Subject: a small robotic mower that needs no wire

We make garden machines and sell them from our catalogue and through dealers, mostly to households. Many of these customers won't bury a boundary wire or give up space for a dock, and some have two or three separate lawns. We need a battery robotic lawn mower that they can carry out, switch on and leave. We plan on 3,000 a year.

It should handle lawns up to 350 m² and slopes up to 50 %. It has to keep to the grass by itself, turning back at paving and at any drop of 40 mm or more. It should cut at least 220 mm wide at 3,000 rpm and leave the grass between 40 and 50 mm high, adjustable by at least 5 mm within that band.

It must use our standard battery: 25.9 V, 7.5 Ah, 132 x 68 x 57 mm, 1.1 kg. We promise 3 hours on a charge, so the average draw is 64 W. The charger gives 29.4 V at 2 A.

It has to go on a shelf 550 mm deep, 420 mm wide and 250 mm high, and weigh no more than 10 kg. Each place where it is held for lifting must take 85 N. It stays out in the rain, so IPX4. IEC 60335-2-107 applies: fingers and toes are kept from the cutter, which stands still within 2 seconds of being stopped by hand or lifted.

The works cost should stay under 400 euros. We have an assembly hall, a general machine shop, sheet metal and welding, and a paint line. Our regular suppliers cover castings, forgings, plastics, rubber, pressings, springs, wire goods, surface treatment, electronics and standard drive parts.

---

**What a 50 % bank asks**

I take 8.6 kg as the mass, or 84 N. A 50 % bank is 26.6 degrees and pulls back with 84 x 0.447 = 38 N. With a tenth of the wheel load as rolling resistance, the drive must push 45 N.

Turning round in every corner wastes time, so the mower works in both directions with the same sensors at each end. That settles the drive. If only one axle were driven, it would sometimes be the upper one. With the centre of mass 100 mm up and a wheelbase near 158 mm, the upper axle carries 29/158 = 18 % of the weight and would need a friction coefficient of at least 2.7. Four driven wheels need 0.5, which paddled tyres should find in turf. I drive all four and steer by skidding.

Four gearmotors would be simplest, but the cost aim and another 0.8 kg speak against them. One a side drives the rear axle through gears, and a toothed belt takes the motion to the front. Each side needs 45/2 x 0.085 = 1.9 N m. A 36 mm gearmotor gives 1.1 N m at 70 rpm. A 2:1 pair of sintered gears makes that about 2.0 N m at 35 rpm, with 4 N m at peak. I count on 34 rpm, at which 170 mm wheels run at 0.30 m/s.

Smaller wheels would be lighter. But a 120 mm wheel has its axle 60 mm up, and the 42 mm belt pulley on that axle would reach down to 39 mm, into the blade's path.

Skidding wants a short wheelbase. Turning on the spot at a friction of 1 scrubs with 84 x 0.079 = 6.6 N m. With the wheels 289 mm apart, that is 23 N or 1.96 N m a side. Rolling resistance adds about 0.4 N m, so a turn briefly goes over the 2.0 N m rating but stays within the peak. Wheels set clear of each other, at 174 mm, would scrub a tenth harder. So I overlap them at 157.5 mm. The paddles stand on one half of the tyre's width, and the rear tyres are turned over, so neighbours pass about 2 mm apart. One rubber mould makes all 12,000 tyres a year.

The belt's path is 2 x 157.5 + 24 x 5 = 435 mm. A stock 440 mm belt goes on slack, and a bearing on an eccentric tightens it from its back.

For the axles I take a bump with three times the mower's weight on one front wheel, 253 N, acting 21.5 mm outside the outer bearing's middle. The bearings are 16 mm apart, so the outer one takes 253 x 37.5/16 = 593 N. A 6001 has a static rating of about 2.4 kN. The 12 mm axle sees 32 MPa.

I don't mould the bearing seats into the tub. The tub is ASA for the sun and rain, and pressed bearings would keep it under lasting stress. A separate frame of PA6-GF30 on each side holds them in bored seats. It is screwed in from outside over a sponge gasket, and its housings reach into the hollow wheels.

**Staying on the grass**

A camera could find the edge, but it and its processor would take too much of 400 euros, and wet grass soon blinds a lens this low. I use capacitive probes, three at each end. The outer tips hang 40 mm above the ground and the middle ones 29 mm. At the lowest setting the grass stands 42 mm high, so the outer probes touch it by only 2 mm. Any lower, they would catch on bumps more often. Thin lawns will test this choice.

Paving probes can't be trusted to see a step. Infrared sensors would be confused by tall grass and sun, so a small wheel on a stainless arm rolls ahead of each tyre. It can fall 28 mm, and a magnet on the arm then leaves its Hall switch. The feeler runs 116 mm ahead of the tyre's contact. By the time it has fallen fully past an edge, about 83 mm are left, or 0.27 s at full speed. When all four drop, the mower has been lifted. Raising one end or side by hand drops only two, so the controller brakes the blade as soon as any two are down, even though it then pauses at ledges too.

Upward the feeler rises 37 mm. A sharp foot of a 50 % bank would ask for about 50 mm, so there the feelers reach their stops and lift the front wheels. A rounded foot is easier. Over a sharp top the ground falls away by up to 116 x 0.5 = 58 mm at the feelers, so both leading ones drop as at a ledge: the blade stops and the mower turns back.

At 0.30 m/s the mower carries 0.39 J into an obstacle. That is little enough for fixed bumpers. A jolt at the tilt sensor and a rise in wheel current should report the hit without a floating bumper or switches. Climbing raises the current too, so this must be tried on a bank.

**The cutter and its fence**

Small swinging razor blades take little power, but this mower visits a lawn and may find a week's growth. I choose one rigid four-armed blade, 250 mm across, of 1.5 mm stainless 420. At 3,000 laser-cut pieces a year, a press tool isn't worth its price. An upright 80 W motor drives it directly: 0.25 N m x 314 rad/s = 79 W. The aluminium mount carries the motor's heat through the floor into the blade's draught.

A lifting mechanism for the cutting height would cost more than 6 mm of travel is worth. The hub slides on the shaft's flat between a shoulder and an end washer, and a set screw clamps it. The price is a hex key and a mower on its back.

Combs hang between the wheels, 3.2 mm outside the blade. At the ends the probes, the feeler posts and thin fins make the fence, with gaps of about 18 to 20 mm between them. Probes and fins end 29 to 40 mm above the ground, so a toe could still slip in under them, and a finger between them. Each end needs a lower and closer guard, which may catch on bumps or bend the grass away, so its place must be found by trial. From below the blade is open.

**Keeping water out, and putting it together**

One housing with every opening in its top would need a seal at each. Instead a tub and a lid enclose battery, motors and main board, with a sponge cord between them. The shell above sheds water and carries handles, panel and hatch, but needn't be tight. Its panel drains round the stop button, and the keypad board has a bonded cover. Two leads pass through the lid by sealed M12 sockets. Their slack lies in loops, so shell and lid lift off before anything is unplugged. The front probes' leads are clipped to the tub's floor beside the battery, clear of the belts.

The handles are PA6-GF30 straps, 4.4 mm thick and about 25 mm wide over a span of 206 mm. At 85 N, as a beam with fixed ends, the stress is 85 x 206/8 divided by 79 mm³, or 28 MPa. There is 45 mm of room for the hand.

At this volume the large plastics are injection moulded in ASA. Gears and pulleys are sintered, because their bores with flats then need no machining. Axles are turned from stainless 303.

Sensors and probes go into the tub first, then the drive frames with axles, belts and combs. Gearmotors, blade motor, battery and main board follow, then lid, bumpers and shell. Feelers, wheels and blade come last and can be changed from outside. A battery change means taking off shell, lid and battery strap, 18 screws in all.

**Against the brief**

- Lawn of 350 m²: to be tested. Three hours sweep 0.25 x 0.303 x 10,800 = 818 m², 2.3 times the lawn. A random path would still miss about a tenth per charge, so a steadier path must be worked out, or the buyer asked whether a second charge will do.
- Slope of 50 %: not shown yet. Straight up takes 1.9 of 2.0 N m, but with a guessed tenth of the load as rolling resistance. That must be measured on turf, and a stronger gearmotor fitted if it is more. Softer ground, or turning on the bank, needs peak torque; that, grip and the sharp foot of a bank are to be tested. The foot asks for feelers that rise 50 mm, not 37. At the sharp top of such a bank it turns back, as the feelers take it for a drop. This miss stays open: they must be made to tell a bank from a ledge, or the buyer asked whether such tops count. With the main switch off, only gear friction holds the mower. Before release, the wheels must be held without power too, so that it can't roll away. That takes a brake worth 38/2 x 0.085 = 1.6 N m at the wheels of each side. The gearmotors' backs are only 22 mm apart, and 17 mm of that is needed to slide them in, so the brake's kind and place are still to be worked out.
- Three hours at 64 W: to be tested. The blade at full load takes more than that alone, so it holds only for lighter average cutting.
- Battery and charger: met. The 132 x 68 x 57 mm pack is strapped between foam pads, and two contacts under a hatch take the charger's 2 A through a 3 A fuse.
- Cut: met, 250 mm wide where 220 is asked, at 3,000 rpm, set from 42 to 48 mm. A strip of 59 mm stays uncut along a wall.
- Paving, and drops of 40 mm: the feeler's 28 mm fall suits the drop. Probe response and stopping distance are to be tested.
- Size and mass: met, 485 x 368 x 217 mm for a shelf of 550 x 420 x 250 mm, and 8.1 of 10 kg, under the 8.6 kg I reckoned with. The guards and brakes to come will add to it.
- 85 N at each handle: met in the strap, with 28 MPa where moist PA6-GF30 breaks at about 100. Its pull lies over the two outer screws of the four, so these carry about 44 N each, and some prying. Screws and shell are to be tested.
- IPX4: to be tested.
- IEC 60335-2-107: not met yet, as a toe can reach the cutter, and so can a finger: the 12 mm test finger passes the 18 to 20 mm gaps. With that cured it is still to be tested, above all the gaps between and under the guards at the ends, and the blade's stop on a part lift. The blade's inertia is about 0.001 kg m², so stopping it in 2 s takes 0.16 N m. The motor is rated at 0.25 N m, but braking with shorted windings fades at low speed.
- 400 euros: not costed. Quotes and assembly times must be added up before release. One gearmotor a side, one tyre for all wheels, fixed bumpers and the hand-set height serve it.
- 3,000 a year: the processes suit it. Whether the hall can assemble 60 a week is still to be worked out.

**Open points**

The model that follows doesn't have these yet, and all hold up its release:
- toe and finger guards across both ends
- holding the wheels without power
- feelers that pass the sharp foot and top of a 50 % bank

design.py (build123d, millimetres) builds the pieces and their assembly, and ends with product, the parts list, where each made piece names the folder of its shop programs. Its other words: bodies: what moves as one, the first standing still; joins: how the copies of a body hold; joints: a tree, each at 0 in the pose drawn; stops: copies that meet at the end of a range; couples: gears, screws, belts and cables; rolls: how it runs on the floor; springs: their two ends; cables: drawn only; order: each copy with the way it comes from, and how far; show: about six seconds of the product at work; along: threaded on before the wire is fixed; limbs: a latch, tab or flap that bends as part of its piece; yearly: how many are made in a year; spec: the ratings, loads, sizes and flows of such a product; drives: what moves each axis. Part 1 of 3:

FILE: design.py
"""Four-wheel-drive robotic lawn mower with grass probes and drop-off feelers.

X runs across the mower, Y along it with the hatch at +Y, Z up.
Pieces of the wheel drives have their Z along the axle, measured from the middle of the mower.
"""
import functools
import math

from build123d import *


BOTH = (1, -1)
DRAFT, PILOT_DRAFT = 1.0, 0.6
WALL = 2.5
THICK_R, CORNER_R, THIN_R, RIB_R = 1.5, 1.2, 1.0, 0.6  # inside corners of the mouldings: half of a 3, 2.5 or 2 wall, and a quarter at ribs and seats

# Thread-forming screws: (diameter, length, head diameter, head height), pilot and clearance holes
BIG_SCREW, BIG_PILOT, BIG_CLEAR = (4.2, 16, 8.0, 3.5), 3.35, 4.8
MID_SCREW, MID_PILOT, MID_CLEAR = (3.5, 13, 6.6, 2.9), 2.8, 4.2
SMALL_SCREW, SMALL_PILOT, SMALL_CLEAR = (2.9, 9.5, 5.5, 2.4), 2.3, 3.4
LID_SCREW, KEYPAD_SCREW, KEYPAD_PILOT, KEYPAD_CLEAR = (3.5, 9.5, 6.6, 2.9), (3, 8, 5.7, 2.5), 2.4, 3.5
HANDLE_SCREW, M4_CLEAR = (4.2, 9.5, 8.0, 3.5), 4.5

# Wheels
WHEELBASE = 157.5
AXLE_Y, AXLE_Z = WHEELBASE / 2, 85
WHEEL_R, DRUM_R, DISC_R = 85, 60, 56
TYRE_X, TYRE_WIDTH = 144.5, 31
PADDLES, PADDLE_WIDTH, PADDLE_FROM, PADDLE_TO = 17, 21, 1.5, 10.5
GUSSET_END = (70.5, 0.6)  # radius and offset: the gussets stay 2 clear of the next tyre's paddles
KEY_WIDTH, KEY_DEPTH, KEY_LENGTH, TYRE_BORE_R = 6, 1.5, 26, 54.6  # the tyre is stretched on its rim
DISC_BACK, DISC_FACE, DISC_EDGE, DISC_FLAT_R = 157.5, 161.7, 159.8, 40
SLOT_FROM, SLOT_TO, SLOT_WIDTH, SLOT_FLOOR = 25, 55, 3.2, 159
HUB_SCREW_X, HUB_SEAT_D, HUB_RING_D = 160, 19, 30
RIM_WALL, RIM_EDGE_R, RIM_HUB_D, RIM_RIBS, COLLAR_R, COLLAR_X = 3.5, 3, 24, 6, 19.5, 136

# Shell: each rail runs (x, y, z) from the middle of the mower to one end
SHELL_SIDE_X, SHELL_SIDE_Z, SHELL_SIDE_DRAFT = 166, 108, 2
CROWN = [(0, 0, 203.5), (0, 62, 202), (0, 124, 190), (0, 170, 160), (0, 197, 117), (0, 210, 60)]
CROWN_EDGE = [(72, 0, 200.5), (75, 61, 198.5), (81, 122, 186.5), (86, 163, 157.5), (91, 186, 119), (94, 197, 60)]
BAND_INNER = [(79, 59, 194), (84.5, 120, 183), (89.5, 160, 154.5), (94.5, 182, 117.5), (97.5, 193, 60)]
BAND_OUTER = [(119, 58, 190), (121, 118, 181.5), (125, 157, 154), (128, 178, 118), (130, 189, 60)]
FENDER_INNER = [(124, 57, 186.5), (124, 80, 186), (125, 116, 177), (128.5, 154, 150.5), (131.5, 174, 116), (133.5, 185, 60)]
FENDER_OUTER = [(163, 57, 185.5), (163, 79, 186), (163, 113, 176.5), (164, 149, 148.5), (166, 169, 114), (168, 178, 60)]
SCOOP_FLOOR = [(77, 0, 182.5), (117, 0, 180), (123, 0, 167), (164, 0, 158)]  # the four rails at the bottom of the V
SCOOP_ANGLE, END_ANGLE = 17, 70
BLENDS = (1.8, 1.2, 1.8, 1.2, 5)
ARCH_R, ARCH_TIP_Z = 89, 141
SKIRT = [(84, 88.5), (94, 98), (130, 103), (166, 108)]
PANEL_Y, PANEL_D, PANEL_Z, PANEL_THICK, FILM_THICK = 3, 106, 204, 2.5, 0.25
PANEL_CHAMFER = 0.7  # leads the panel into its seat and clears the seat's round corner
BOSS_Z, BOSS_R, BOSS_END, BOSS_END_HALF, BOSS_CORNER, BOSS_SLOPE = 205, 60, 109, 56, 24, 38
HATCH_Y, HATCH_TILT = 58, 9
DRAIN_WIDTH, DRAIN_FROM, DRAIN_TO, DRAIN_Z = 13, 105, 140, 187

# Handles
STRAP_INNER, STRAP_OUTER, STRAP_THICK, STRAP_TOP = 123, 148, 4.4, 217
FOOT_CORNER = (82, 110, 189.5)
FOOT_PITCH, FOOT_ROLL, FOOT_THICK, FOOT_LENGTH, FOOT_SWEEP, FOOT_ROUND = 20, 4, 6, 22, 8, 18
HANDLE_BOSSES, HANDLE_BOSS_D, HANDLE_BOSS_DROP = [(98, 120), (134, 113.5)], 8.4, 10  # the screws' heads stay outside the wheel arches

# Bumpers
BUMPER_BACK, BUMPER_TIP, BUMPER_SIDE = 172.5, 242.5, 184
POD_R, POD_INNER_R, POD_ROOT, POD_RISE = 50, 34, 110, 7
BEAM_NOSE, BEAM_R, BEAM_BOTTOM = 237, 520, 64.5
BUMPER_BOTTOM, BUMPER_WAIST, BUMPER_TOP, BEAM_TOP, NOTCH = 66, 72.5, 97, 86, (90, 96)
BUMPER_RECESS = 1
BUMPER_DECK = 2.7
LUG_X, LUG_Y, BUMPER_RIB_Z = (-70, -22, 22, 70), 181.5, 74
TIE_X, TIE_Y, TIE_Z, TIE_BOSS_D, TIE_EAR_Y = 93.5, 169.1, 89, 7.6, 164.7  # a screw at each corner ties the bumper to the tub

# Stop button and keypad
BUTTON_D, BUTTON_TOP, BUTTON_LOW, BUTTON_TRAVEL = 41, 212.5, 206, 3
BUTTON_STEM_D, BUTTON_STEM_Z, BUTTON_SEAT_Z, BUTTON_WELL_D, BUTTON_WELL_Z = 7, 189.7, 209.9, 22, 193
RECESS_D, RECESS_Z, WELL_DRAINS = 44.4, 201.8, range(45, 360, 90)  # the skirt never lands: the cap stops on its guide
GUIDE_D, GUIDE_FLANGE_D, GUIDE_FLANGE, GUIDE_PLAY, GUIDE_TUBE_D = 10, 13, 1.5, 0.1, 13.6  # 17 long, so a press at the rim can't jam it
BUTTON_MAGNET = (4.2, 20, 5)  # 10 mT at the Hall switch with the button up, 2 mT the other way with it down
KEY_R, KEY_ANGLES, KEY_HOLE = 37, (10, 63, 117, 170), 15
LAMP_R, LAMP_ANGLES, LAMP_HOLE = 32, (215, 270, 325), 3.5
KEYPAD_D, KEYPAD_HOLE, KEYPAD_Z, BOARD_THICK = 88, 27, 194.7, 1.6
KEYPAD_SCREW_R, KEYPAD_SCREW_ANGLES = 39, (36, 144, 243, 297)
COVER_D, COVER_Z, COVER_WALL, GROMMET_D = 94.6, 180.5, 1.8, 20
BUZZER_AT, SOUND_HOLE = (22, -7), 7  # a membrane over the hole lets sound and air through the cover

# Charging hatch, in the plane of its seat
FRAME_HALF, FRAME_FROM, FRAME_TO, FRAME_HEIGHT = 54, 14, 49, 5
FLAP_HALF, TONGUE_HALF, FLAP_Z, FLAP_TOP = 31, (19, 27), 2, 7
TONGUE_PEG_Y, TONGUE_PEG_D = 3.6, 4.6
TONGUE_PLUGS, PLUG_D, PLUG_HEAD_D, LIP_GRIP = [(s * 11, 5) for s in BOTH], 4, 5.9, 0.25
WELL_Y, WELL_LENGTH, WELL_WIDTH, WELL_DEPTH = 31, 52, 22, 11
WELL_KEY_X, WELL_DRAIN_D, FINGER_NOTCH = 12.5, 3, 3.5  # a rib keys the charger's plug; two holes drain the well
CONTACT_X, HATCH_SCREW_X, HATCH_BOSS_D, HATCH_BOSS_DROP = 18, 42, 6.4, 4.5
CONTACT_PIN_D, CONTACT_PIN, CONTACT_FLANGE_D, CONTACT_FLANGE, CONTACT_STUD = 5, 7, 10, 1.5, 8.5
CONTACT_THREAD, CONTACT_RELIEF_D, CONTACT_RELIEF = 4, 3, 2

# Feelers
PIVOT_Y, PIVOT_Z = 125, 34
FEELER_Y, FEELER_R, FEELER_ROOT_R, FEELER_TEETH, FEELER_WIDTH = 195, 20.5, 18.3, 11, 7
ARM_X, ARM_OUTER_X, ARM_THICK, ARM_WIDTH, ARM_BEND_R = 121, 156.5, 3, 14, 4
CRANK_Y, CRANK_Z, CRANK_LEAN, CRANK_STRAIGHT = 183, 49, 33, 5
ARM_TAIL, ARM_EYE_D, FEELER_UP, FEELER_DOWN, STOP_THICK = 15, 20, 30, 25, 4
FEELER_MAGNET = (6, 12)  # at the Hall switch: 26 mT with the wheel right up, 33 on level ground, 6 with it dropped
BUSH_D, BUSH_FLANGE_D, BUSH_FLANGE, WHEEL_BUSH = 8, 14.5, 1.5, 8.5
PIVOT_D, PIVOT_FLANGE, PIVOT_PLAY = 12, 2, 0.15
HALL_SIZE, HALL_Y = (4, 5, 20), 111.3

# Tub and lid
TUB_HALF_X, TUB_HALF_Y, TUB_CORNER, TUB_WALL, TUB_Z, RIM_Z = 116, 164, 34, 3, 56, 121
FLOOR_Z = TUB_Z + TUB_WALL
RIM_OUT, RIM_THICK, GROOVE_AT, GROOVE_WIDTH, GROOVE_DEPTH, CORD_D = 6, 4.4, 1.5, 4, 2.1, 3
SIDE_PAD_X, SIDE_PADS, SIDE_PAD_Z = 116.5, [(0, 204), (121.5, 24), (-121.5, 24)], (62, 115)
EAR_OUT = 6.8  # the lid and its screws come off between the wheels
LID_SCREWS = [(s * (TUB_HALF_X + EAR_OUT), y) for s in BOTH for y in (-AXLE_Y, 0, AXLE_Y)] + [(s * 46, e * (TUB_HALF_Y + EAR_OUT)) for s in BOTH for e in BOTH]
SHELL_SCREWS, SHELL_PILOT_DEPTH = [(s * 114, e * 162) for s in BOTH for e in BOTH], 20.5
EAR_D, SHELL_EAR_D, EAR_DEPTH, LID_TOP, LID_VENT = 7.6, 12, 7, 146, (0, -100)
SOCKETS, SOCKET_THREAD, SOCKET_SEAL, SOCKET_HEIGHT = [(-58, -20), (58, -20)], 16, 1.15, 10  # M12 sockets, fixed by M16 x 1.5
CORE_D, KEYPAD_CABLE_D, CORES = 2.2, 5, [(-1.3, -1.3), (-1.3, 1.3), (1.3, 1.3), (1.3, -1.3)]
LUG_WIDTH, LUG_BACK, LUG_END, LUG_SLOPE_FROM = 20, 171, 190, 178
POST_X, POST_Y, POST_Z = (99.3, 110.5), (100, 138), 22
FIN_X, FIN_Y, FIN_Z = 33, (128, 146), 36  # guard fins leave gaps of 18 between the probes
COLLAR_OUTER_R, COLLAR_HOLE_R, MOUNT_Z, MOUNT_SCREW_R = 50, 27, 67, 35.5
PILLAR_D, PILLAR_DRAFT = 8, 1.2
GASKET_THICK, GASKET_GAP = 2, 1.35  # closed-cell EPDM sponge; collars at the screws keep the gap

# Wheel drives
FRAME_BACK, FRAME_HALF_Y, FRAME_LOW, FRAME_HIGH = 109.2, 134, -22.5, 30
HOUSING_D, HOUSING_FROM, HOUSING_TO, BEARING_D, BEARING_WIDTH, OUTER_BEARING, SEAL_X = 34, 109, 141, 28, 8, 125, 134.5
FRAME_POSTS, FRAME_BOSSES, COMB_SCREW = [(97, 23), (127, 23), (127, -15.5)], [(114, 23), (61, 23), (52, -9)], (14, -9)  # four screws round each axle
FRAME_RELIEF_D, FRAME_RELIEF = 37.2, 0.4
FRAME_COLLAR_D, SCREW_COLLAR_D, SPIGOT_D, SEAT_D = 39.2, 7.6, 6.7, BEARING_D - 0.08  # seats of 6001 bearings, pressed
AXLE_D, AXLE_HEAD_D, AXLE_HEAD_FLATS, AXLE_END, AXLE_FLATS_FROM = 12, 18, 14, 154.5, 144
AXLE_DRIVE_D, AXLE_DRIVE_FLATS, AXLE_INNER_END, AXLE_CLIP_D, AXLE_CLIP = 11.8, 10, 85, 8, 1.05
PULLEY_TEETH, BELT_PITCH, BELT_WIDTH, BELT_BACK = 24, 5, 9, 1.6  # HTD 5M, belt 440-5M-9
PULLEY_D = PULLEY_TEETH * BELT_PITCH / math.pi - 1.14
PULLEY_LENGTH, PULLEY_FLANGE_D, PULLEY_FLANGE, PULLEY_HUB_D = 13, 42, 1.5, 16.6
PULLEY_X = HOUSING_FROM - PULLEY_LENGTH / 2
IDLER_Z, IDLER_THROW, ECCENTRIC_D = 14.5, 2.5, 16  # half a turn of the eccentric takes up 2.5 of belt
MODULE, PINION_TEETH, GEAR_TEETH, GEAR_WIDTH, PINION_WIDTH, BACKLASH = 1.25, 17, 34, 8, 9, 0.2
GEAR_X = HOUSING_FROM - PULLEY_LENGTH - GEAR_WIDTH
PINION_X = GEAR_X + GEAR_WIDTH - PINION_WIDTH
GEARMOTOR_Y = AXLE_Y + MODULE * (PINION_TEETH + GEAR_TEETH) / 2
GEARMOTOR_X, GEARMOTOR_D, GEARMOTOR_LENGTH, GEARMOTOR_PILOT, GEARMOTOR_PCD, PLATE_THICK = 81, 36, 70, 20, 28, 3
SHAFT_D, SHAFT_FLAT = 8, 3

# Cutter
BLADE_D, BLADE_THICK, BLADE_Z, HEIGHT_TRAVEL = 250, 1.5, 45, 6
BLADE_ROOT_R, BLADE_TIP, BLADE_EDGE, BLADE_BEVEL, BLADE_PCD = 48, 14, 55, 25, 33
SPINDLE_D, SPINDLE_FLAT, END_WASHER = 12, 5, (5.3, 15, 1.2)
HUB_FLANGE_D, HUB_FLANGE, HUB_PILOT_D, HUB_NECK_D, HUB_TOP, HUB_RECESS_D, HUB_RECESS = 44, 9, 20, 22, 13.5, 16, 2.5
SET_SCREW_Z, SET_SCREW_LENGTH, SET_SCREW_CLEAR = 4.5, 10, 5.5
MOTOR_D, MOTOR_LENGTH, MOTOR_PCD, MOTOR_PILOT, MOTOR_PILOT_HEIGHT = 57, 55, 40, 22, 1.5
MOUNT_D, MOUNT_THICK, MOUNT_SPIGOT, SPINDLE_SEAL = 79, 5, 3, (SPINDLE_D, 19, 5)
COMB_X, COMB_THICK, COMB_PITCH, COMB_PRONG, COMB_BAR_Z, COMB_TIP_Z = 128.2, 3.2, 19, 10, 40, 19
COMB_NECK, COMB_GUSSET = 34, 6

# Grass probes, battery and main board
PROBES = [(x, e * y) for e in BOTH for x, y in ((-66, 137), (0, 143), (66, 137))]
PROBE_D, PROBE_Z, LONG_PROBE_Z = 28, 40, 29  # the middle probes are the long ones
PROBE_FLANGE_D, PROBE_EAR, PROBE_HOLE, PROBE_BOARD_D = 34, 20.5, 19, 24
PROBE_EAR_D, PROBE_COLLAR_D, EAR_COLLAR_D = 12.4, 27.2, 6
ELECTRODE_WIDTH, ELECTRODE_SPAN, ELECTRODE_THICK, ELECTRODE_TAB, ELECTRODE_TAB_LENGTH, ELECTRODE_DROP, LONG_ELECTRODE_DROP = 10, 16, 0.5, 2, 3, 10, 21
BATTERY_SIZE, BATTERY_Y, PAD_THICK, PAD_SQUEEZE, STRAP_SHEET = (132, 68, 57), -85, 3, 0.8, 2  # 7S3P of 18650 cells
STRAP_SCREWS, STRAP_Z = [(s * 45, BATTERY_Y + e * 40.5) for s in BOTH for e in BOTH], FLOOR_Z + BATTERY_SIZE[2] + 2 * (PAD_THICK - PAD_SQUEEZE)
BOARD_SIZE, BOARD_Y, BOARD_Z = (152, 114), 99, 109
BOARD_SCREWS = [(-62, 48), (62, 48), (-36, 151), (36, 151)]
BOARD_PLUGS = {"battery": (-45, -49), "hatch": (-15, -49), "blade": (27, -49), "blade sensors": (58, -37), "left motor": (70, 16), "right motor": (-70, 16),
               "keypad": (-22, -4), "thermistor": (-70, -40), **{f"front probe {k}": (-70, 10 * k - 39) for k in (1, 2, 3)}, **{f"front feeler {k}": (-62.5, 10 * k - 48.5) for k in (1, 2)},
               **{f"rear probe {k}": (11 * k - 22, 45) for k in (1, 2, 3)}, **{f"rear feeler {k}": (66 - 44 * k, 45) for k in (1, 2)}}
KEYPAD_PLUG, GROMMET_AT, PROBE_PLUG = (-24, -2), (-29, -2), (0, -5)


def tan(degrees):
    return math.tan(math.radians(degrees))


def polar(radius, degrees):
    return radius * math.cos(math.radians(degrees)), radius * math.sin(math.radians(degrees))


def level(z):
    return Plane.XY.offset(z)


def pegs(points, d, z0, z1, draft=0.0, mode=Mode.ADD, on=Plane.XY):
    """Round bosses or holes in the open part: d across at z0, narrowing by the draft toward z1."""
    way = on.offset(z0) if z1 > z0 else Plane(on.offset(z0).origin, on.x_dir, -on.z_dir)
    flip, length = (1 if z1 > z0 else -1), abs(z1 - z0)
    with Locations(way), Locations(*[(x, flip * y) for x, y in points]):
        if draft:
            Cone(d / 2, d / 2 - length * tan(draft), length, align=(Align.CENTER, Align.CENTER, Align.MIN), mode=mode)
        else:
            Cylinder(d / 2, length, align=(Align.CENTER, Align.CENTER, Align.MIN), mode=mode)


def holes(points, d, z0, z1, draft=0.0, on=Plane.XY):
    pegs(points, d, z0, z1, draft, Mode.SUBTRACT, on)


def pilots(points, d, z0, z1, mode=Mode.SUBTRACT, on=Plane.XY):
    """Drafted holes for thread-forming screws, of size d at 5 from the mouth."""
    pegs(points, d + 10 * tan(PILOT_DRAFT), z0, z1, PILOT_DRAFT, mode, on)


def turned(profile, mode=Mode.ADD):
    """Revolves an outline of (radius, z) about Z in the open part."""
    revolve(outline(profile, Plane.XZ), Axis.Z, mode=mode)


def outline(points, plane=Plane.XY):
    """A face through its corners; a third value rounds a corner with that radius."""
    corners = [(plane.from_local_coords((u, v)), sum(radius)) for u, v, *radius in points]
    face = Face(Wire.make_polygon([at for at, _ in corners]))
    for at, radius in corners:
        if radius:
            face = face.fillet_2d(radius, face.vertices().sort_by_distance(at)[:1])
    return face


def edges_in(shape, plane):
    """The edges that lie in a plane, or at a height."""
    plane = plane if isinstance(plane, Plane) else level(plane)
    return [edge for edge in shape.edges() if all(abs((edge @ t - plane.origin).dot(plane.z_dir)) < 1e-3 for t in (0.3, 0, 0.7))]


def rounded(body, plane, radius):
    """A body with the edges in that plane rounded."""
    return body.fillet(radius, edges_in(body, plane))


def blend_roots(builder, radius):
    """Rounds the seams that the last feature made in the open part."""
    fillet(builder.edges(Select.NEW), radius)


def plate(width, length, radius, x=0.0, y=0.0, z=0.0):
    """A rectangular face, with round corners if it has a radius."""
    face = Face.make_rect(width, length, Plane((x, y, z)))
    return face.fillet_2d(radius, face.vertices()) if radius else face


def drafted(face, height, angle):
    """A level face extruded up or down, narrowing by the draft."""
    body = Solid.extrude(face, (0, 0, height))
    return body.draft(body.faces().filter_by(Axis.Z, reverse=True), Plane(face.center(), z_dir=(0, 0, height)), angle) if angle else body


def block(x, y, width, length, z0, z1, draft=DRAFT, radius=0.0):
    """A drafted block: width by length at z0, narrowing toward z1."""
    return drafted(plate(width, length, radius, x, y, z0), z1 - z0, draft)


def quarters(shape):
    """A shape and its mirror images in the other three quarters of the mower."""
    pair = [shape, shape.mirror(Plane.YZ)]
    return pair + [one.mirror(Plane.XZ) for one in pair]


# ---------------------------------------------------------------- shell

FOOT_PLANE = Plane(FOOT_CORNER, x_dir=(1, 0, -tan(FOOT_ROLL)), z_dir=(tan(FOOT_ROLL), tan(FOOT_PITCH), 1))
HATCH_PLANE = Plane((0, HATCH_Y, BOSS_Z), x_dir=(1, 0, 0), z_dir=(0, tan(HATCH_TILT), 1))


@functools.cache
def rails():
    whole = lambda rail: [(x, -y, z) for x, y, z in rail[:0:-1]] + rail
    return [Edge.make_spline([Vector(p) for p in rail]) for rail in (whole(CROWN), whole(CROWN_EDGE), BAND_INNER, BAND_OUTER, FENDER_INNER, FENDER_OUTER)]


def on_rail(index, angle):
    """(x, radius) of a rail in the plane that leans from upright by the angle, about the X axis."""
    rail, low, high = rails()[index], 0.0, 1.0
    if index > 1 and angle < SCOOP_ANGLE:
        x, r = on_rail(index, SCOOP_ANGLE)
        floor, (top, out) = SCOOP_FLOOR[index - 2], polar(r, SCOOP_ANGLE)
        share = floor[2] * tan(angle) / (out - (top - floor[2]) * tan(angle))
        return floor[0] + share * (x - floor[0]), math.hypot(share * out, floor[2] + share * (top - floor[2]))
    for _ in range(30):
        point = rail.position_at((low + high) / 2)
        low, high = ((low + high) / 2, high) if math.degrees(math.atan2(point.Y, point.Z)) < angle else (low, (low + high) / 2)
    return point.X, math.hypot(point.Y, point.Z)


def shell_section(angle, wall):
    """The shell's outline across X with its blends, or that of the room inside it."""
    up, out = polar(1, angle)
    side = lambda r: SHELL_SIDE_X - (r * up - SHELL_SIDE_Z) * tan(SHELL_SIDE_DRAFT)
    (_, crown), *corners = [on_rail(k, abs(angle)) for k in range(6)]
    corners = [(0, 2 * crown - corners[0][1]), *corners[:-1], (side(corners[-1][1]), corners[-1][1]), (side(60), 60)]
    corners = [Vector(c) for c in corners]
    ways = [(b - a).normalized() for a, b in zip(corners, corners[1:])]
    if wall:
        lean = 1.1 + 0.15 * abs(angle) / SCOOP_ANGLE if abs(angle) <= SCOOP_ANGLE else 1.0
        normals = [Vector(w.Y, -w.X) for w in ways]
        shifts = [Vector(0, -1), *((a + b) / (1 + a.dot(b)) for a, b in zip(normals, normals[1:])), normals[-1]]
        corners = [c + Vector(s.X, s.Y * (lean if k > 1 else 1)) * wall for k, (c, s) in enumerate(zip(corners, shifts))]
        corners[-1] = Vector(side(50) - wall, 50)
        ways = [(b - a).normalized() for a, b in zip(corners, corners[1:])]
    blends = [(c - a * b, c, c + w * b) for c, a, w, b in zip(corners[1:], ways, ways[1:], (*BLENDS[:-1], BLENDS[-1] - 0.8 * wall))]
    runs = [run for blend, onward in zip(blends, [*(b[0] for b in blends[1:]), corners[-1]]) for run in (blend, (blend[2], onward))]
    flip = lambda p: Vector(-p.X, p.Y)
    runs = [(flip(blends[0][0]), corners[0], blends[0][0]), *runs, (corners[-1], flip(corners[-1])), *([flip(p) for p in run[::-1]] for run in runs[::-1])]
    place = lambda p: Vector(p.X, p.Y * out, p.Y * up)
    return Wire([Edge.make_bezier(*map(place, run)) if len(run) == 3 else Edge.make_line(*map(place, run)) for run in runs])


@functools.cache
def shell_loft(wall):
    """Crown, bands and fenders: one loft through the scoop and one round the end, on each half."""
    last = END_ANGLE + bool(wall)
    zones = [(0, SCOOP_ANGLE / 2, SCOOP_ANGLE), [SCOOP_ANGLE + (last - SCOOP_ANGLE) * k / 7 for k in range(8)]]
    lofts = [Solid.make_loft([shell_section(a, wall) for a in zone]) for zone in zones]
    in_section = lambda face, angle: all(abs(v.Y - v.Z * tan(angle)) < 1e-3 for v in face.vertices())
    half = [f for body in lofts for f in body.faces() if not in_section(f, 0) and not in_section(f, SCOOP_ANGLE)]
    return Solid(Shell(half + [f.mirror(Plane.XZ) for f in half])).fix()


def panel_boss(wall):
    """The raised boss that carries the panel and slopes away under the hatch."""
    def plan(grow, z):
        r, end, corner, taper = BOSS_R + grow, BOSS_END + grow, BOSS_CORNER + grow, math.degrees((BOSS_R - BOSS_END_HALF) / (BOSS_END - PANEL_Y))
        x, y = polar(r, taper)[0], PANEL_Y + polar(r, taper)[1]
        half = x - (end - y) * tan(taper)
        back = Wire.make_polygon([(x, y, z), (half, end, z), (-half, end, z), (-x, y, z)], close=False)
        face = Face(Wire([*back.edges(), Edge.make_three_point_arc((-x, y, z), (0, PANEL_Y - r, z), (x, y, z))]))
        return face.fillet_2d(corner, face.vertices().sort_by(Axis.Y)[-2:])
    top, depth, shrink = BOSS_Z - wall, 17, wall * tan(45 - BOSS_SLOPE / 2)
    with BuildPart() as boss:
        loft([plan(-shrink + depth * tan(BOSS_SLOPE), top - depth), plan(-shrink, top)], ruled=True)
        split(bisect_by=HATCH_PLANE.offset(-wall), keep=Keep.BOTTOM)
        tops = [f for f in boss.faces() if f.normal_at().Z > 0.98]
        fillet([e for f in tops for e in f.edges() if sum(e in g.edges() for g in tops) == 1], CORNER_R if wall else 3)
    return boss.part


def foot_plan(grow, z):
    """A handle's foot seen from above."""
    x, y, _ = FOOT_CORNER
    at = lambda across, along: (across, y + along - (across - x) * tan(FOOT_SWEEP), z)
    face = Face(Wire.make_polygon([at(x - grow, -grow), at(STRAP_OUTER + grow, -grow), at(STRAP_OUTER + grow, FOOT_LENGTH + grow), at(x - grow, FOOT_LENGTH + grow)]))
    return face.fillet_2d(FOOT_ROUND + grow, [max(face.vertices(), key=lambda v: v.X + v.Y)])


def foot_block(grow, low, high, draft):
    """The foot's outline between two levels over its sloping top face; a positive draft widens it upward."""
    body = Solid.make_loft([foot_plan(grow + k * 30 * tan(draft), 182 + k * 30).outer_wire() for k in (-1, 1)], ruled=True)
    return body.split(FOOT_PLANE.offset(low), Keep.TOP).split(FOOT_PLANE.offset(high), Keep.BOTTOM)


def foot_recess(wall):
    """The recess that takes a handle's foot, or its back."""
    floor = FOOT_PLANE.offset(-FOOT_THICK - wall)
    body = foot_block(0.5 + wall, -FOOT_THICK - wall, 12, 1)
    uprights = [edge for edge in body.edges() if edge.center().X < FOOT_CORNER[0] and abs((edge % 0).Z) > 0.9]
    return body.fillet(RIB_R + wall, uprights + ([] if wall else edges_in(body, floor)))


def foot_height(x, y):
    return FOOT_CORNER[2] - (x - FOOT_CORNER[0]) * tan(FOOT_ROLL) - (y - FOOT_CORNER[1]) * tan(FOOT_PITCH)


HANDLE_SEATS = [(s * x, e * y, foot_height(x, y) - HANDLE_BOSS_DROP) for s in BOTH for e in BOTH for x, y in HANDLE_BOSSES]


def drain(wall):
    groove = block(0, (DRAIN_FROM + DRAIN_TO) / 2, DRAIN_WIDTH + 2 * wall + 2, DRAIN_TO - DRAIN_FROM + 2 * wall, 210, DRAIN_Z - wall, 3, 3 + wall)
    return groove if wall else rounded(groove, DRAIN_Z, CORNER_R)


HATCH_SEATS = [tuple(HATCH_PLANE.from_local_coords((s * HATCH_SCREW_X, WELL_Y, -HATCH_BOSS_DROP))) for s in BOTH]


def hatch_pockets(wall):
    """Pockets for the hatch frame's bosses, with floors square to its screws."""
    with BuildPart(mode=Mode.PRIVATE) as pockets:
        pegs([(x, y + 0.3) for x, y, _ in HATCH_SEATS], HATCH_BOSS_D + 2.6 + 1.7 * wall, BOSS_Z, BOSS_Z - 16, DRAFT)
        split(bisect_by=HATCH_PLANE.offset(-HATCH_BOSS_DROP - wall))
        fillet(edges_in(pockets, HATCH_PLANE.offset(-HATCH_BOSS_DROP - wall)), RIB_R)
    return pockets.solids()


@functools.cache
def shell_openings():
    """Panel opening, hatch opening and screw holes."""
    with BuildPart() as cut:
        pegs([(0, PANEL_Y)], PANEL_D - 10, BOSS_Z, PANEL_Z - PANEL_THICK - WALL - 0.5, 3)
        centre = HATCH_PLANE.from_local_coords((0, WELL_Y))
        add(block(0, centre.Y, WELL_LENGTH + 6.5, WELL_WIDTH + 7.5, BOSS_Z, centre.Z - 6, 3, 6))
        for x, y, z in HATCH_SEATS:
            pegs([(x, y - 0.2)], SMALL_CLEAR + 0.5, z + 1, z - WALL - 1, 1)
        for x, y, z in (HATCH_PLANE.from_local_coords((*at, -WALL / 2)) for at in TONGUE_PLUGS):
            pegs([(x, y)], PLUG_D + 0.55, z + WALL, z - WALL, 1)
        for x, y, z in HANDLE_SEATS:
            pegs([(x, y)], BIG_CLEAR + 0.3, z + 1, z - WALL - 0.5)
    return cut.part.solids()


@functools.cache
def shell_skin():
    """The shell as one full body, with its recesses."""
    with BuildPart() as skin:
        add(shell_loft(0))
        add(panel_boss(0))
        blend_roots(skin, CORNER_R)
        holes([(0, PANEL_Y)], PANEL_D + 1.3, BOSS_Z + 1, PANEL_Z - PANEL_THICK, 2)
        fillet(edges_in(skin, PANEL_Z - PANEL_THICK), CORNER_R)
        pegs([(0, HATCH_Y + TONGUE_PEG_Y)], TONGUE_PEG_D, BOSS_Z - 2, BOSS_Z, 3)  # locates the hatch flap
        add([drain(0), *hatch_pockets(0), *quarters(foot_recess(0))], mode=Mode.SUBTRACT)
        with BuildPart(mode=Mode.SUBTRACT) as pockets:
            for x, y, z in HANDLE_SEATS:
                pegs([(x, y)], HANDLE_BOSS_D + 1.4, z + HANDLE_BOSS_DROP, z, 1)
            fillet([pocket.edges().sort_by(Axis.Z)[0] for pocket in pockets.solids()], RIB_R)
    return skin.part


@functools.cache
def shell_room():
    """The room inside the shell, less its bosses and the backs of its recesses."""
    r, low, high = PANEL_D / 2 + WALL + 0.6, PANEL_Z - PANEL_THICK - WALL, BOSS_Z - WALL
    with BuildPart(mode=Mode.PRIVATE) as seat:
        turned([(0, low), (r - 0.15, low, 2), (r, high, THIN_R), (r + 1.5, high), (r + 1.5, BOSS_Z), (0, BOSS_Z)])
    with BuildPart() as room:
        add(shell_loft(WALL))
        add(panel_boss(WALL))
        add(Pos(0, PANEL_Y) * seat.part, mode=Mode.SUBTRACT)
        add([drain(WALL), *hatch_pockets(WALL)], mode=Mode.SUBTRACT)
        blend_roots(room, CORNER_R)
        add(quarters(foot_recess(WALL)), mode=Mode.SUBTRACT)
        fillet([edge for edge in room.edges(Select.NEW) if edge.length > FOOT_LENGTH], RIB_R)
        with BuildPart(mode=Mode.SUBTRACT):
            for x, y, z in HANDLE_SEATS:
                pegs([(x, y)], HANDLE_BOSS_D + 5.4, z + HANDLE_BOSS_DROP - 4, z - WALL, 1)
            pegs(SHELL_SCREWS, 9.4, 165, RIM_Z + WALL, 0.7)  # bosses that stand on the lid
        fillet([edge for edge in room.edges(Select.NEW) if edge.bounding_box().size.Z > 0.01], CORNER_R)
        pilots(SHELL_SCREWS, BIG_PILOT, RIM_Z + WALL, RIM_Z + WALL + SHELL_PILOT_DEPTH, Mode.ADD)
    return room.part


@functools.cache
def under_shell():
    """All that lies under the shell's lower edge and inside its wheel arches."""
    skirt = [*SKIRT, (260, SKIRT[-1][1] + 10), (260, 0)]
    tip = math.degrees(math.atan2(ARCH_TIP_Z - AXLE_Z, -AXLE_Y) - math.acos(ARCH_R / math.hypot(AXLE_Y, ARCH_TIP_Z - AXLE_Z)))
    arch = [(AXLE_Y + polar(ARCH_R, a)[0], AXLE_Z + polar(ARCH_R, a)[1]) for a in (tip, 60, 8)]
    with BuildPart() as under:
        extrude(outline(skirt + [(-x, z) for x, z in skirt[::-1]], Plane.XZ), 280, both=True)
        with BuildSketch(Plane.YZ):
            with BuildLine():
                Line((0, ARCH_TIP_Z), arch[0])
                ThreePointArc(*arch)
                Polyline(arch[2], (arch[2][0], 20), (0, 20))
                mirror(about=Plane.YZ)
            make_face()
        extrude(amount=260, both=True)
    return under.part


@functools.cache
def make_shell():
    with BuildPart() as shell:
        add(shell_skin())
        add(under_shell(), mode=Mode.SUBTRACT)
        add(shell_room(), mode=Mode.SUBTRACT)
        add(shell_openings(), mode=Mode.SUBTRACT)
    return shell.part


def strap_arch(x, drop):
    """Three points of the handle's arch at x, so far under its top face."""
    root = FOOT_CORNER[1] - (x - FOOT_CORNER[0]) * tan(FOOT_SWEEP) + 0.6
    rise = STRAP_TOP - foot_height(x, root)
    radius = (root ** 2 + rise ** 2) / (2 * rise)
    end = math.degrees(math.acos((root + 5) / radius))
    return [(polar(radius - drop, a)[0], STRAP_TOP - radius + polar(radius - drop, a)[1]) for a in (end, 90, 180 - end)]


def strap_side(x, lean):
    plane = Plane((x, 0, FOOT_CORNER[2]), x_dir=(0, 1, 0), z_dir=(1, 0, tan(lean)))
    top, under = ([plane.from_local_coords((y, z - FOOT_CORNER[2])) for y, z in strap_arch(x, drop)] for drop in (0, STRAP_THICK))
    return Face(Wire([Edge.make_three_point_arc(*top), Edge.make_line(top[2], under[2]), Edge.make_three_point_arc(*under[::-1]), Edge.make_line(under[0], top[0])]))


def make_handle():
    both_ends = lambda shape: [shape, shape.mirror(Plane.XZ)]
    with BuildPart() as handle:
        loft([strap_side(STRAP_INNER, -DRAFT), strap_side(STRAP_OUTER - 0.4, DRAFT)], ruled=True)
        fillet([e for e in handle.edges() if e.bounding_box().max.Z > STRAP_TOP - 0.5], 1)
        add(both_ends(foot_block(0, -FOOT_THICK, 0, -0.6)))
        add(both_ends(foot_block(8, -20, -FOOT_THICK, 0)), mode=Mode.SUBTRACT)
        add(both_ends(foot_block(-WALL - 0.5, -FOOT_THICK - 1, -3.4, -DRAFT)), mode=Mode.SUBTRACT)  # cored from below
        for x, y, z in HANDLE_SEATS:
            if x > 0:
                pegs([(x, y)], HANDLE_BOSS_D + 0.3, z + HANDLE_BOSS_DROP - 2, z, 0.7)
                pilots([(x, y)], BIG_PILOT, z, z + HANDLE_SCREW[1] - WALL + 0.6)
    return handle.part


# ---------------------------------------------------------------- bumpers

BUMPER_BACK_PLANE = Plane((0, BUMPER_BACK, BUMPER_WAIST), z_dir=(0, 1, -tan(3)))


def pod_section(inset, z):
    """A corner pod's outline at height z by its root; it rises toward the side."""
    big = (BUMPER_SIDE - POD_R, BUMPER_TIP - POD_R + 0.2)
    small = [b + d for b, d in zip(big, polar(POD_R - POD_INNER_R, 80))]
    at = lambda x, y: Vector(x, y, z + (x - POD_ROOT) * tan(POD_RISE))
    nose = [at(big[0] + x, big[1] + y) for x, y in (polar(POD_R - inset, a) for a in range(0, 81, 20))]
    nose += [at(small[0] + x, small[1] + y) for x, y in (polar(POD_INNER_R - inset, a) for a in range(105, 181, 25))]
    back = Wire.make_polygon([nose[-1], at(nose[-1].X, BUMPER_BACK - 8), at(nose[0].X, BUMPER_BACK - 8), nose[0]], close=False)
    return Face(Wire([Edge.make_spline(nose, tangents=[(0, 1, 0), (0, -1, 0)]), *back.edges()]))


def pods(rows):
    pod = Solid.make_loft([pod_section(*row).outer_wire() for row in rows])
    return [pod, pod.mirror(Plane.YZ)]


def beam(rows, half):
    """The bowed beam between the pods, through rows of (inset, z)."""
    centre = BEAM_NOSE - BEAM_R
    face = [Vector(0, BEAM_NOSE - inset, z) for inset, z in rows]
    back = Wire.make_polygon([face[-1], (0, 150, face[-1].Z), (0, 150, face[0].Z), face[0]], close=False)
    front = Edge.make_three_point_arc(*face) if len(face) == 3 else Edge.make_line(*face)
    axis = Axis((0, centre, 0), (0, 0, 1))
    ring = Solid.revolve(Face(Wire([front, *back.edges()])).rotate(axis, -20), 40, axis)
    return ring.split(Plane.YZ.offset(half), Keep.BOTTOM).split(Plane.YZ.offset(-half), Keep.TOP)


def over_bumper(drop, foot_r=THICK_R, top_r=0.0):
    """All that lies over the bumper's top face, lowered by drop, with radii at the foot and the top of the notch's flanks."""
    edge = [(NOTCH[0] + drop * 0.6, BEAM_TOP, foot_r), (NOTCH[1] + drop * 0.6, BUMPER_TOP, top_r), (POD_ROOT, BUMPER_TOP, 0), (200, BUMPER_TOP + (200 - POD_ROOT) * tan(POD_RISE), 0), (200, 140, 0)]
    edge = [(x, z - drop, r) for x, z, r in edge]
    return Solid.extrude(outline(edge + [(-x, z, r) for x, z, r in edge[::-1]], Plane.XZ.offset(-140)), (0, 120, 0))


@functools.cache
def bumper_room():
    drop = BUMPER_RECESS + BUMPER_DECK
    roof = Plane((POD_ROOT, 0, BUMPER_TOP - drop), z_dir=(-tan(POD_RISE), 0, 1))
    back_rib = block(0, BUMPER_BACK, 2 * POD_ROOT, 6.6, 102, BUMPER_RIB_Z, 0.7)  # the feelers rise past its ends
    pod = rounded(pods([(3.3, BEAM_BOTTOM - 2), (3.9, 76), (4.9, 87), (6.4, BUMPER_TOP - 2)])[0].split(roof, Keep.BOTTOM), roof, CORNER_R) - back_rib
    with BuildPart() as room:
        add(beam([(3.5, BEAM_BOTTOM - 2), (4.6, 81), (7.6, BUMPER_TOP)], POD_ROOT + 9))
        add(back_rib, mode=Mode.SUBTRACT)
        add(over_bumper(drop, THICK_R + WALL, THICK_R), mode=Mode.SUBTRACT)
        fillet([edge for edge in room.edges(Select.NEW) if edge.bounding_box().min.Y > BUMPER_BACK + 1 and edge.bounding_box().size.X > 0.01], CORNER_R)
        holes([(x, LUG_Y) for x in LUG_X], 9, BEAM_TOP, 70, 0.7)
        blend_roots(room, RIB_R)
        for places, deck in ((LUG_X, BEAM_TOP - drop), ((-POD_ROOT + 6, POD_ROOT - 6), BUMPER_TOP - drop)):  # cross ribs
            side = [(0.77, 73, 0), (0.77 + (deck - 73) * tan(PILOT_DRAFT), deck, RIB_R), (2, deck, 0), (2, deck + 1, 0)]
            for x in places:
                extrude(outline([(x + s * u, z, r) for s in BOTH for u, z, r in side[::s]], Plane.XZ.offset(-185.5)), 55, dir=(0, 1, 0), mode=Mode.SUBTRACT)
        add([pod, pod.mirror(Plane.YZ)])
    return room.part


@functools.cache
def bumper_skin():
    with BuildPart() as skin:
        add(pods([(2.4, BUMPER_BOTTOM), (0.7, 69), (0, BUMPER_WAIST)]))
        add(pods([(0, BUMPER_WAIST), (0.25, 79), (0.7, 85.5), (2, 92), (5, BUMPER_TOP + 0.6)]))
        add(beam([(2, BEAM_BOTTOM), (0.6, 68.5), (0, BUMPER_WAIST)], POD_ROOT + 8))
        add(beam([(0, BUMPER_WAIST), (1.9, BEAM_TOP), (5.2, BUMPER_TOP + 1)], POD_ROOT + 8))
        add(over_bumper(0), mode=Mode.SUBTRACT)
        with BuildPart(mode=Mode.SUBTRACT):
            add(pods([(7.9, 80), (7.2, 100)]))
            add(beam([(5, 80), (7.5, 100)], POD_ROOT + 6))
            add(over_bumper(BUMPER_RECESS), mode=Mode.INTERSECT)
        split(bisect_by=BUMPER_BACK_PLANE)
    return skin.part


def make_bumper():
    with BuildPart() as bumper:
        add(bumper_skin())
        add(bumper_room(), mode=Mode.SUBTRACT)
        pilots([(x, LUG_Y) for x in LUG_X], BIG_PILOT, BEAM_TOP, BEAM_TOP - BUMPER_RECESS - 13.7)
        with BuildPart():  # slotted ears for the tie screws
            for s in BOTH:
                add(block(s * (TIE_X + WALL / 2), TIE_EAR_Y + 5, WALL + 2 * (TIE_Z - BUMPER_RIB_Z) * tan(PILOT_DRAFT) - 0.1, 10, BUMPER_RIB_Z, TIE_Z + 4, PILOT_DRAFT))
                add(block(s * TIE_X, TIE_Y, 12, MID_CLEAR - 0.2, TIE_Z + 4, TIE_Z - MID_CLEAR / 2), mode=Mode.SUBTRACT)
        fillet([edge for edge in bumper.edges(Select.NEW) if edge.length > 10], RIB_R)
        add(block(0, TIE_EAR_Y + 5, 18, 10, BUMPER_RIB_Z, BUMPER_RIB_Z + WALL))  # gate tab
    return bumper.part


# ---------------------------------------------------------------- wheels

def make_tyre():
    """The paddles stand to one side, so that those of a tyre that is turned over run beside those of its neighbour."""
    half, side, mid = TYRE_WIDTH / 2, PADDLE_WIDTH / 2, (PADDLE_FROM + PADDLE_TO) / 2
    across = lambda r, points: outline(points, Plane.YZ.offset(r))
    with BuildPart(mode=Mode.PRIVATE) as paddle:
        with BuildSketch(Plane.XZ):
            with BuildLine():
                Polyline((WHEEL_R - 2, PADDLE_FROM + 0.3), (WHEEL_R - 2, PADDLE_TO - 0.3), (DRUM_R + 6, PADDLE_TO + 0.6), (DISC_R + 2, half - 0.6), (DISC_R + 2, 1.2 - half), (DRUM_R + 0.8, 1.2 - half))
                RadiusArc((DRUM_R + 0.8, 1.2 - half), GUSSET_END, 17)
                Line(GUSSET_END, (WHEEL_R - 2, PADDLE_FROM + 0.3))
            make_face()
        extrude(amount=side, both=True)  # gussets to both sides of the paddle
        for s in BOTH:
            for lean in (0.6, -0.2):
                split(bisect_by=Plane((WHEEL_R, s * 4, mid), z_dir=(0.17, s, lean)), keep=Keep.BOTTOM)
        loft([across(r, [(-w, mid), (0.4 - w, PADDLE_FROM), (w - 0.4, PADDLE_FROM), (w, mid), (w - 0.4, PADDLE_TO), (0.4 - w, PADDLE_TO)]) for r, w in ((DISC_R + 1, side - 1.2), (WHEEL_R + 1, side))], ruled=True)
        Cylinder(WHEEL_R, 2 * TYRE_WIDTH, mode=Mode.INTERSECT)
    with BuildPart() as tyre:
        Cylinder(DRUM_R, TYRE_WIDTH)
        chamfer(tyre.edges().filter_by(GeomType.CIRCLE), 0.5)
        bore = [(0, half), (DISC_R + 0.4, half), (DISC_R + 0.4, KEY_LENGTH / 2), (TYRE_BORE_R, KEY_LENGTH / 2 - 1)]
        turned(bore + [(r, -z) for r, z in bore[::-1]], Mode.SUBTRACT)
        with PolarLocations(0, PADDLES):
            add(paddle.part)
        with PolarLocations(TYRE_BORE_R - KEY_DEPTH, PADDLES):
            Box(KEY_DEPTH + 2.5, KEY_WIDTH, KEY_LENGTH, align=(Align.MIN, Align.CENTER, Align.CENTER))  # drive keys
    return tyre.part


def make_wheel_disc():
    with BuildPart() as disc:
        turned([(5.25, DISC_BACK), (11.5, DISC_BACK), (11.8, DISC_BACK + 0.7), (18.2, DISC_BACK + 0.7), (18.5, DISC_BACK),  # relief over the rim's gate
                (DISC_R - 0.2, DISC_BACK), (DISC_R - 0.24, DISC_EDGE), (DISC_FLAT_R, DISC_FACE), (HUB_RING_D / 2, DISC_FACE), (HUB_RING_D / 2 - 0.4, DISC_FACE - 0.4),
                (HUB_SEAT_D / 2, DISC_FACE - 0.4), (HUB_SEAT_D / 2 - 0.2, HUB_SCREW_X), (5.25, HUB_SCREW_X)])
        with PolarLocations(0, PADDLES):
            add(block((SLOT_FROM + SLOT_TO) / 2 - 0.3, 0, SLOT_TO - SLOT_FROM, SLOT_WIDTH + 0.3, DISC_FACE + 0.5, SLOT_FLOOR, 5), mode=Mode.SUBTRACT)
    return disc.part


def double_d(d, flats):
    with BuildSketch(mode=Mode.PRIVATE) as section:
        Circle(d / 2)
        Rectangle(2 * d, flats, mode=Mode.INTERSECT)
    return section.sketch.face()


def make_wheel_rim():
    back, web = TYRE_X - TYRE_WIDTH / 2 + 0.5, AXLE_END
    with BuildPart() as rim:
        turned([(5.25, DISC_BACK), (DISC_R - 0.25, DISC_BACK, RIM_EDGE_R), (DISC_R, back), (DISC_R - RIM_WALL + 0.3, back), (DISC_R - RIM_WALL - 0.1, web, THICK_R),
                (COLLAR_R + 2.1, web, CORNER_R), (COLLAR_R + 1.8, COLLAR_X), (COLLAR_R, COLLAR_X), (COLLAR_R - 0.3, web, CORNER_R),
                (RIM_HUB_D / 2 + 0.2, web, THICK_R), (RIM_HUB_D / 2, AXLE_FLATS_FROM + 0.5), (5.25, AXLE_FLATS_FROM + 0.5)])
        with PolarLocations(0, RIM_RIBS):
            add(block((RIM_HUB_D / 2 + DISC_R) / 2 - 1.8, 0, DISC_R - RIM_HUB_D / 2 - 2, 2, web + 0.5, AXLE_FLATS_FROM + 1.5))
        fillet([edge for edge in rim.edges(Select.NEW) if edge.center().Z > AXLE_FLATS_FROM + 2], RIB_R)
        loft([Pos(0, 0, z) * double_d(AXLE_HEAD_D + play, AXLE_HEAD_FLATS + play) for z, play in ((AXLE_FLATS_FROM, 0.3), (AXLE_END, 0.1))], ruled=True, mode=Mode.SUBTRACT)
        with PolarLocations(0, PADDLES):
            add(block(DISC_R + 1.4, 0, 2 * KEY_DEPTH + 3.3, KEY_WIDTH + 0.6, DISC_BACK + 0.5, TYRE_X - KEY_LENGTH / 2, 0.55), mode=Mode.SUBTRACT)
    return rim.part


# ---------------------------------------------------------------- feelers

CRANK_PLANE = Plane((ARM_X, CRANK_Y - PIVOT_Y, CRANK_Z - PIVOT_Z), x_dir=(0, *polar(1, -CRANK_LEAN)), z_dir=(1, 0, 0))
ARM_SLOPE = math.degrees(math.atan2(CRANK_Z - PIVOT_Z - 1.5, CRANK_Y - PIVOT_Y - CRANK_STRAIGHT))
MAGNET_AT = polar(-ARM_TAIL, ARM_SLOPE)
ARM_HOLES = [((0, 0), PIVOT_D + 0.25), (MAGNET_AT, 6.1), ((FEELER_Y - PIVOT_Y, FEELER_R - PIVOT_Z), 3.2)]

ARM_STOPS = [(ARM_SLOPE + FEELER_UP, 20, 11), (ARM_SLOPE - FEELER_DOWN, -12, 16)]  # the arm's angle, the place along it, the web's depth


def in_crank(y, z):
    point = CRANK_PLANE.to_local_coords(Vector(ARM_X, y, z))
    return point.X, point.Y


def arm_face(spread=0.0):
    """The arm seen from the side, in the crank's coordinates; spread draws its two legs apart, as in the flat blank."""
    (tail, wheel), pivot = [in_crank(*ARM_HOLES[k][0]) for k in (1, 2)], in_crank(0, 0)
    knee = Vector(pivot) + (Vector(pivot) - Vector(tail)) * ((-CRANK_STRAIGHT - ARM_BEND_R - pivot[0]) / (pivot[0] - tail[0]))
    path = [Vector(tail), knee, Vector(CRANK_STRAIGHT + ARM_BEND_R + spread, knee.Y), Vector(wheel[0] + spread, wheel[1])]
    ways = [(b - a).normalized() for a, b in zip(path, path[1:])]
    normals = [Vector(-w.Y, w.X) * (ARM_WIDTH / 2) for w in ways]
    shifts = [normals[0], *((a + b) / (1 + u.dot(v)) for a, b, u, v in zip(normals, normals[1:], ways, ways[1:])), normals[-1]]
    left, right = ([p + s * k for p, s in zip(path, shifts)] for k in BOTH)
    ends = [Edge.make_three_point_arc(left[k], path[k] + ways[k] * way * (ARM_WIDTH / 2), right[k]) for k, way in ((0, -1), (-1, 1))]
    with BuildSketch(mode=Mode.PRIVATE) as face:
        add(Face(Wire([*Wire.make_polygon(left, close=False).edges(), *Wire.make_polygon(right, close=False).edges(), *ends])))
        with Locations(pivot):
            Circle(ARM_EYE_D / 2)
        for k, (at, d) in enumerate(ARM_HOLES):
            with Locations(Vector(in_crank(*at)) + Vector(spread * (k == 2), 0)):
                Circle(d / 2, mode=Mode.SUBTRACT)
    return face.sketch.face()


def make_feeler_arm_right():
    """Its origin is on the pivot's axis, in the middle of the mower."""
    t, reach = ARM_THICK, ARM_OUTER_X - ARM_X
    with BuildPart() as arm:
        with BuildSketch(Plane(CRANK_PLANE.origin, CRANK_PLANE.x_dir, -CRANK_PLANE.y_dir)) as crank:
            Polygon((-90, 0), (t / 2, 0), (t / 2, reach), (60, reach), (60, reach + t), (-t / 2, reach + t), (-t / 2, t), (-90, t), align=None)
            corner = lambda *places: [v for v in crank.vertices() if any(math.dist((v.X, v.Y), p) < 0.01 for p in places)]
            fillet(corner((t / 2, 0), (-t / 2, reach + t)), ARM_BEND_R + t)
            fillet(corner((-t / 2, t), (t / 2, reach)), ARM_BEND_R)
        extrude(amount=90, both=True)
        extrude(CRANK_PLANE * arm_face(), 60, dir=(1, 0, 0), both=True, mode=Mode.INTERSECT)
    return arm.part


def make_feeler_arm_left():
    return mirror(make_feeler_arm_right(), Plane.YZ)


def make_feeler_wheel():
    half, pitch = FEELER_WIDTH / 2, 360 / FEELER_TEETH
    def tread(less, z):
        arcs = []
        for a in (k * pitch + 90 - FEELER_TEETH % 2 * 180 for k in range(FEELER_TEETH)):
            at = lambda r, turn: (*polar(r - less, a + turn), z)
            arcs += [Edge.make_three_point_arc(at(FEELER_R, -5), at(FEELER_R, 0), at(FEELER_R, 5)), Edge.make_three_point_arc(at(FEELER_R, 5), at(FEELER_ROOT_R, pitch / 2), at(FEELER_R, pitch - 5))]
        return Face(Wire(arcs))
    with BuildPart() as wheel:
        loft([tread(1.4, -half), tread(0.02, -1.2), tread(0, 0), tread(0.02, 1.2), tread(1.4, half)], ruled=True)
        for s in BOTH:
            holes([(0, 0)], 2 * FEELER_ROOT_R - 4.4, s * half, s * 1.2, 3)
            pegs([(0, 0)], BUSH_FLANGE_D - 0.7, s * 1.2, s * (half + 0.5), 3)
        holes([(0, 0)], BUSH_D + 0.3, -half - 1, half + 1)
    return wheel.part


def make_wheel_bush():
    r, top = BUSH_D / 2, WHEEL_BUSH + BUSH_FLANGE
    with BuildPart() as bush:
        turned([(1.6, 0), (r - 0.3, 0), (r, 0.3), (r, WHEEL_BUSH), (BUSH_FLANGE_D / 2, WHEEL_BUSH), (BUSH_FLANGE_D / 2 - 0.03, top), (1.6, top)])
    return bush.part


PIVOT_BUSH = ARM_THICK + 2 * PIVOT_PLAY


def make_pivot_bush():
    r, top = PIVOT_D / 2, PIVOT_BUSH + PIVOT_FLANGE
    with BuildPart() as bush:
        turned([(M4_CLEAR / 2, 0), (r - 0.5, 0), (r - 0.2, 0.3), (r, 0.3), (r, PIVOT_BUSH), (ARM_EYE_D / 2, PIVOT_BUSH), (ARM_EYE_D / 2, top), (M4_CLEAR / 2, top)])
    return bush.part


# ---------------------------------------------------------------- panel, stop button and hatch

KEYS = [polar(KEY_R, a) for a in KEY_ANGLES]
LAMPS = [polar(LAMP_R, a) for a in LAMP_ANGLES]
KEYPAD_SCREWS = [polar(KEYPAD_SCREW_R, a) for a in KEYPAD_SCREW_ANGLES]


GUIDE_TOP, WET_TUBE_D = BUTTON_SEAT_Z - BUTTON_TRAVEL, BUTTON_WELL_D + 3.4


def stem_radius(z):
    """The button's stem narrows by its draft toward the magnet."""
    return BUTTON_STEM_D / 2 - 0.1 + (z - BUTTON_STEM_Z) * tan(PILOT_DRAFT)


def guide_radius(z):
    """The guide is pressed into a seat of the same slender taper."""
    return GUIDE_D / 2 - (GUIDE_TOP - GUIDE_FLANGE - z) * tan(PILOT_DRAFT)


def make_control_panel():
    """Rain that enters round the button runs through the well and down a tube, past the keypad board."""
    under, recess, well, wet, tube, seat = PANEL_Z - PANEL_THICK, RECESS_D / 2, BUTTON_WELL_D / 2, WET_TUBE_D / 2, GUIDE_TUBE_D / 2, GUIDE_TOP - GUIDE_FLANGE
    floor = BUTTON_WELL_Z - 2
    with BuildPart() as panel:
        turned([(PANEL_D / 2 - PANEL_CHAMFER, under), (PANEL_D / 2, under + PANEL_CHAMFER), (PANEL_D / 2 - 0.05, PANEL_Z), (recess + 0.1, PANEL_Z), (recess, RECESS_Z, THIN_R),
                (well + 0.15, RECESS_Z, THIN_R + 2), (well, BUTTON_WELL_Z, THIN_R), (tube + 0.2, BUTTON_WELL_Z, RIB_R), (tube, seat), *((guide_radius(z), z) for z in (seat, BUTTON_STEM_Z)),
                (tube + 0.1, BUTTON_STEM_Z), (tube + 0.2, floor, RIB_R), (well - 0.1, floor, THIN_R), (well + 0.05, COVER_Z), (wet, COVER_Z), (wet + 0.3, RECESS_Z - 2.2, THIN_R),
                (recess + 1.5, RECESS_Z - 2.2, THIN_R + 0.5), (recess + 2.2, under, CORNER_R)])
        for mouth in (BUTTON_WELL_Z + THIN_R, floor - THIN_R):  # the drains' pins meet at the underside of the well
            holes([polar((well + tube) / 2, a) for a in WELL_DRAINS], 3.2 + 2 * abs(mouth - floor) * tan(DRAFT), mouth, floor, DRAFT)
        pegs(KEYPAD_SCREWS, 6.4, under + 0.5, KEYPAD_Z + BOARD_THICK, 1)
        blend_roots(panel, THIN_R)
        pilots(KEYPAD_SCREWS, KEYPAD_PILOT, KEYPAD_Z + BOARD_THICK, PANEL_Z)
        holes(KEYS, KEY_HOLE, PANEL_Z, under, 1)
        holes(LAMPS, LAMP_HOLE, PANEL_Z, under, 1)
    return panel.part


def make_button_guide():
    low, seat = BUTTON_STEM_Z + 0.3, GUIDE_TOP - GUIDE_FLANGE
    bore = lambda z: (stem_radius(z + BUTTON_TRAVEL) + GUIDE_PLAY, z)
    with BuildPart() as guide:
        turned([bore(low), (guide_radius(low) - 0.4, low), *((guide_radius(z) + 0.04, z) for z in (low + 0.7, seat)), (GUIDE_FLANGE_D / 2, seat), (GUIDE_FLANGE_D / 2 - 0.03, GUIDE_TOP), bore(GUIDE_TOP)])
    return guide.part


def make_keypad_cover():
    """Bonded to the panel at its rim and round the tube, it shuts the keypad board in."""
    top, floor = PANEL_Z - PANEL_THICK, COVER_Z + COVER_WALL
    with BuildPart() as cover:
        pegs([(0, 0)], COVER_D, top, COVER_Z, DRAFT)
        fillet(cover.edges().sort_by(Axis.Z)[0], 1.5 + COVER_WALL)
        with BuildPart(mode=Mode.SUBTRACT) as room:
            pegs([(0, 0)], COVER_D - 2 * COVER_WALL, top, floor, DRAFT)
            fillet(room.edges().sort_by(Axis.Z)[0], 1.5)
        holes([(0, 0)], WET_TUBE_D + 0.3, floor, COVER_Z, DRAFT)
        holes([GROMMET_AT], GROMMET_D + 0.07, floor, COVER_Z, DRAFT)
        holes([BUZZER_AT], SOUND_HOLE, floor, COVER_Z, DRAFT)
    return cover.part


def make_panel_film():
    with BuildPart() as film:
        with BuildSketch():
            Circle(PANEL_D / 2 - 0.3)
            Circle(RECESS_D / 2 + 0.4, mode=Mode.SUBTRACT)
        extrude(amount=FILM_THICK)
    return film.part


def make_stop_button():
    r, low = BUTTON_D / 2, BUTTON_LOW
    with BuildPart() as button:
        with BuildSketch(Plane.XZ) as section:
            with BuildLine():
                ThreePointArc((0, BUTTON_TOP), (r / 2, BUTTON_TOP - 0.25), (r - 0.15, BUTTON_TOP - 1))
                Polyline((r - 0.15, BUTTON_TOP - 1), (r, low), (r - 2, low), (r - 2.1, BUTTON_TOP - 3.2), (r / 2, BUTTON_SEAT_Z), *((stem_radius(z), z) for z in (BUTTON_SEAT_Z, BUTTON_STEM_Z)),
                         (MID_PILOT / 2 + 0.05, BUTTON_STEM_Z), (MID_PILOT / 2 - 0.15, BUTTON_TOP - 3), (0, BUTTON_TOP - 3), (0, BUTTON_TOP))
            make_face()
            fillet(max(section.vertices(), key=lambda v: v.X + v.Y), 2.4)
        revolve(axis=Axis.Z)
    return button.part


def hatch_plan(grow, z):
    corners = [(FRAME_HALF - 12, FRAME_FROM), (FRAME_HALF, FRAME_FROM + 10), (FRAME_HALF - 6, FRAME_TO - 7), (FLAP_HALF - 3, FRAME_TO)]
    face = outline(corners + [(-x, y) for x, y in corners[::-1]], level(z))
    face = face.fillet_2d(7, face.vertices())
    return Face(face.outer_wire().offset_2d(grow)) if grow else face
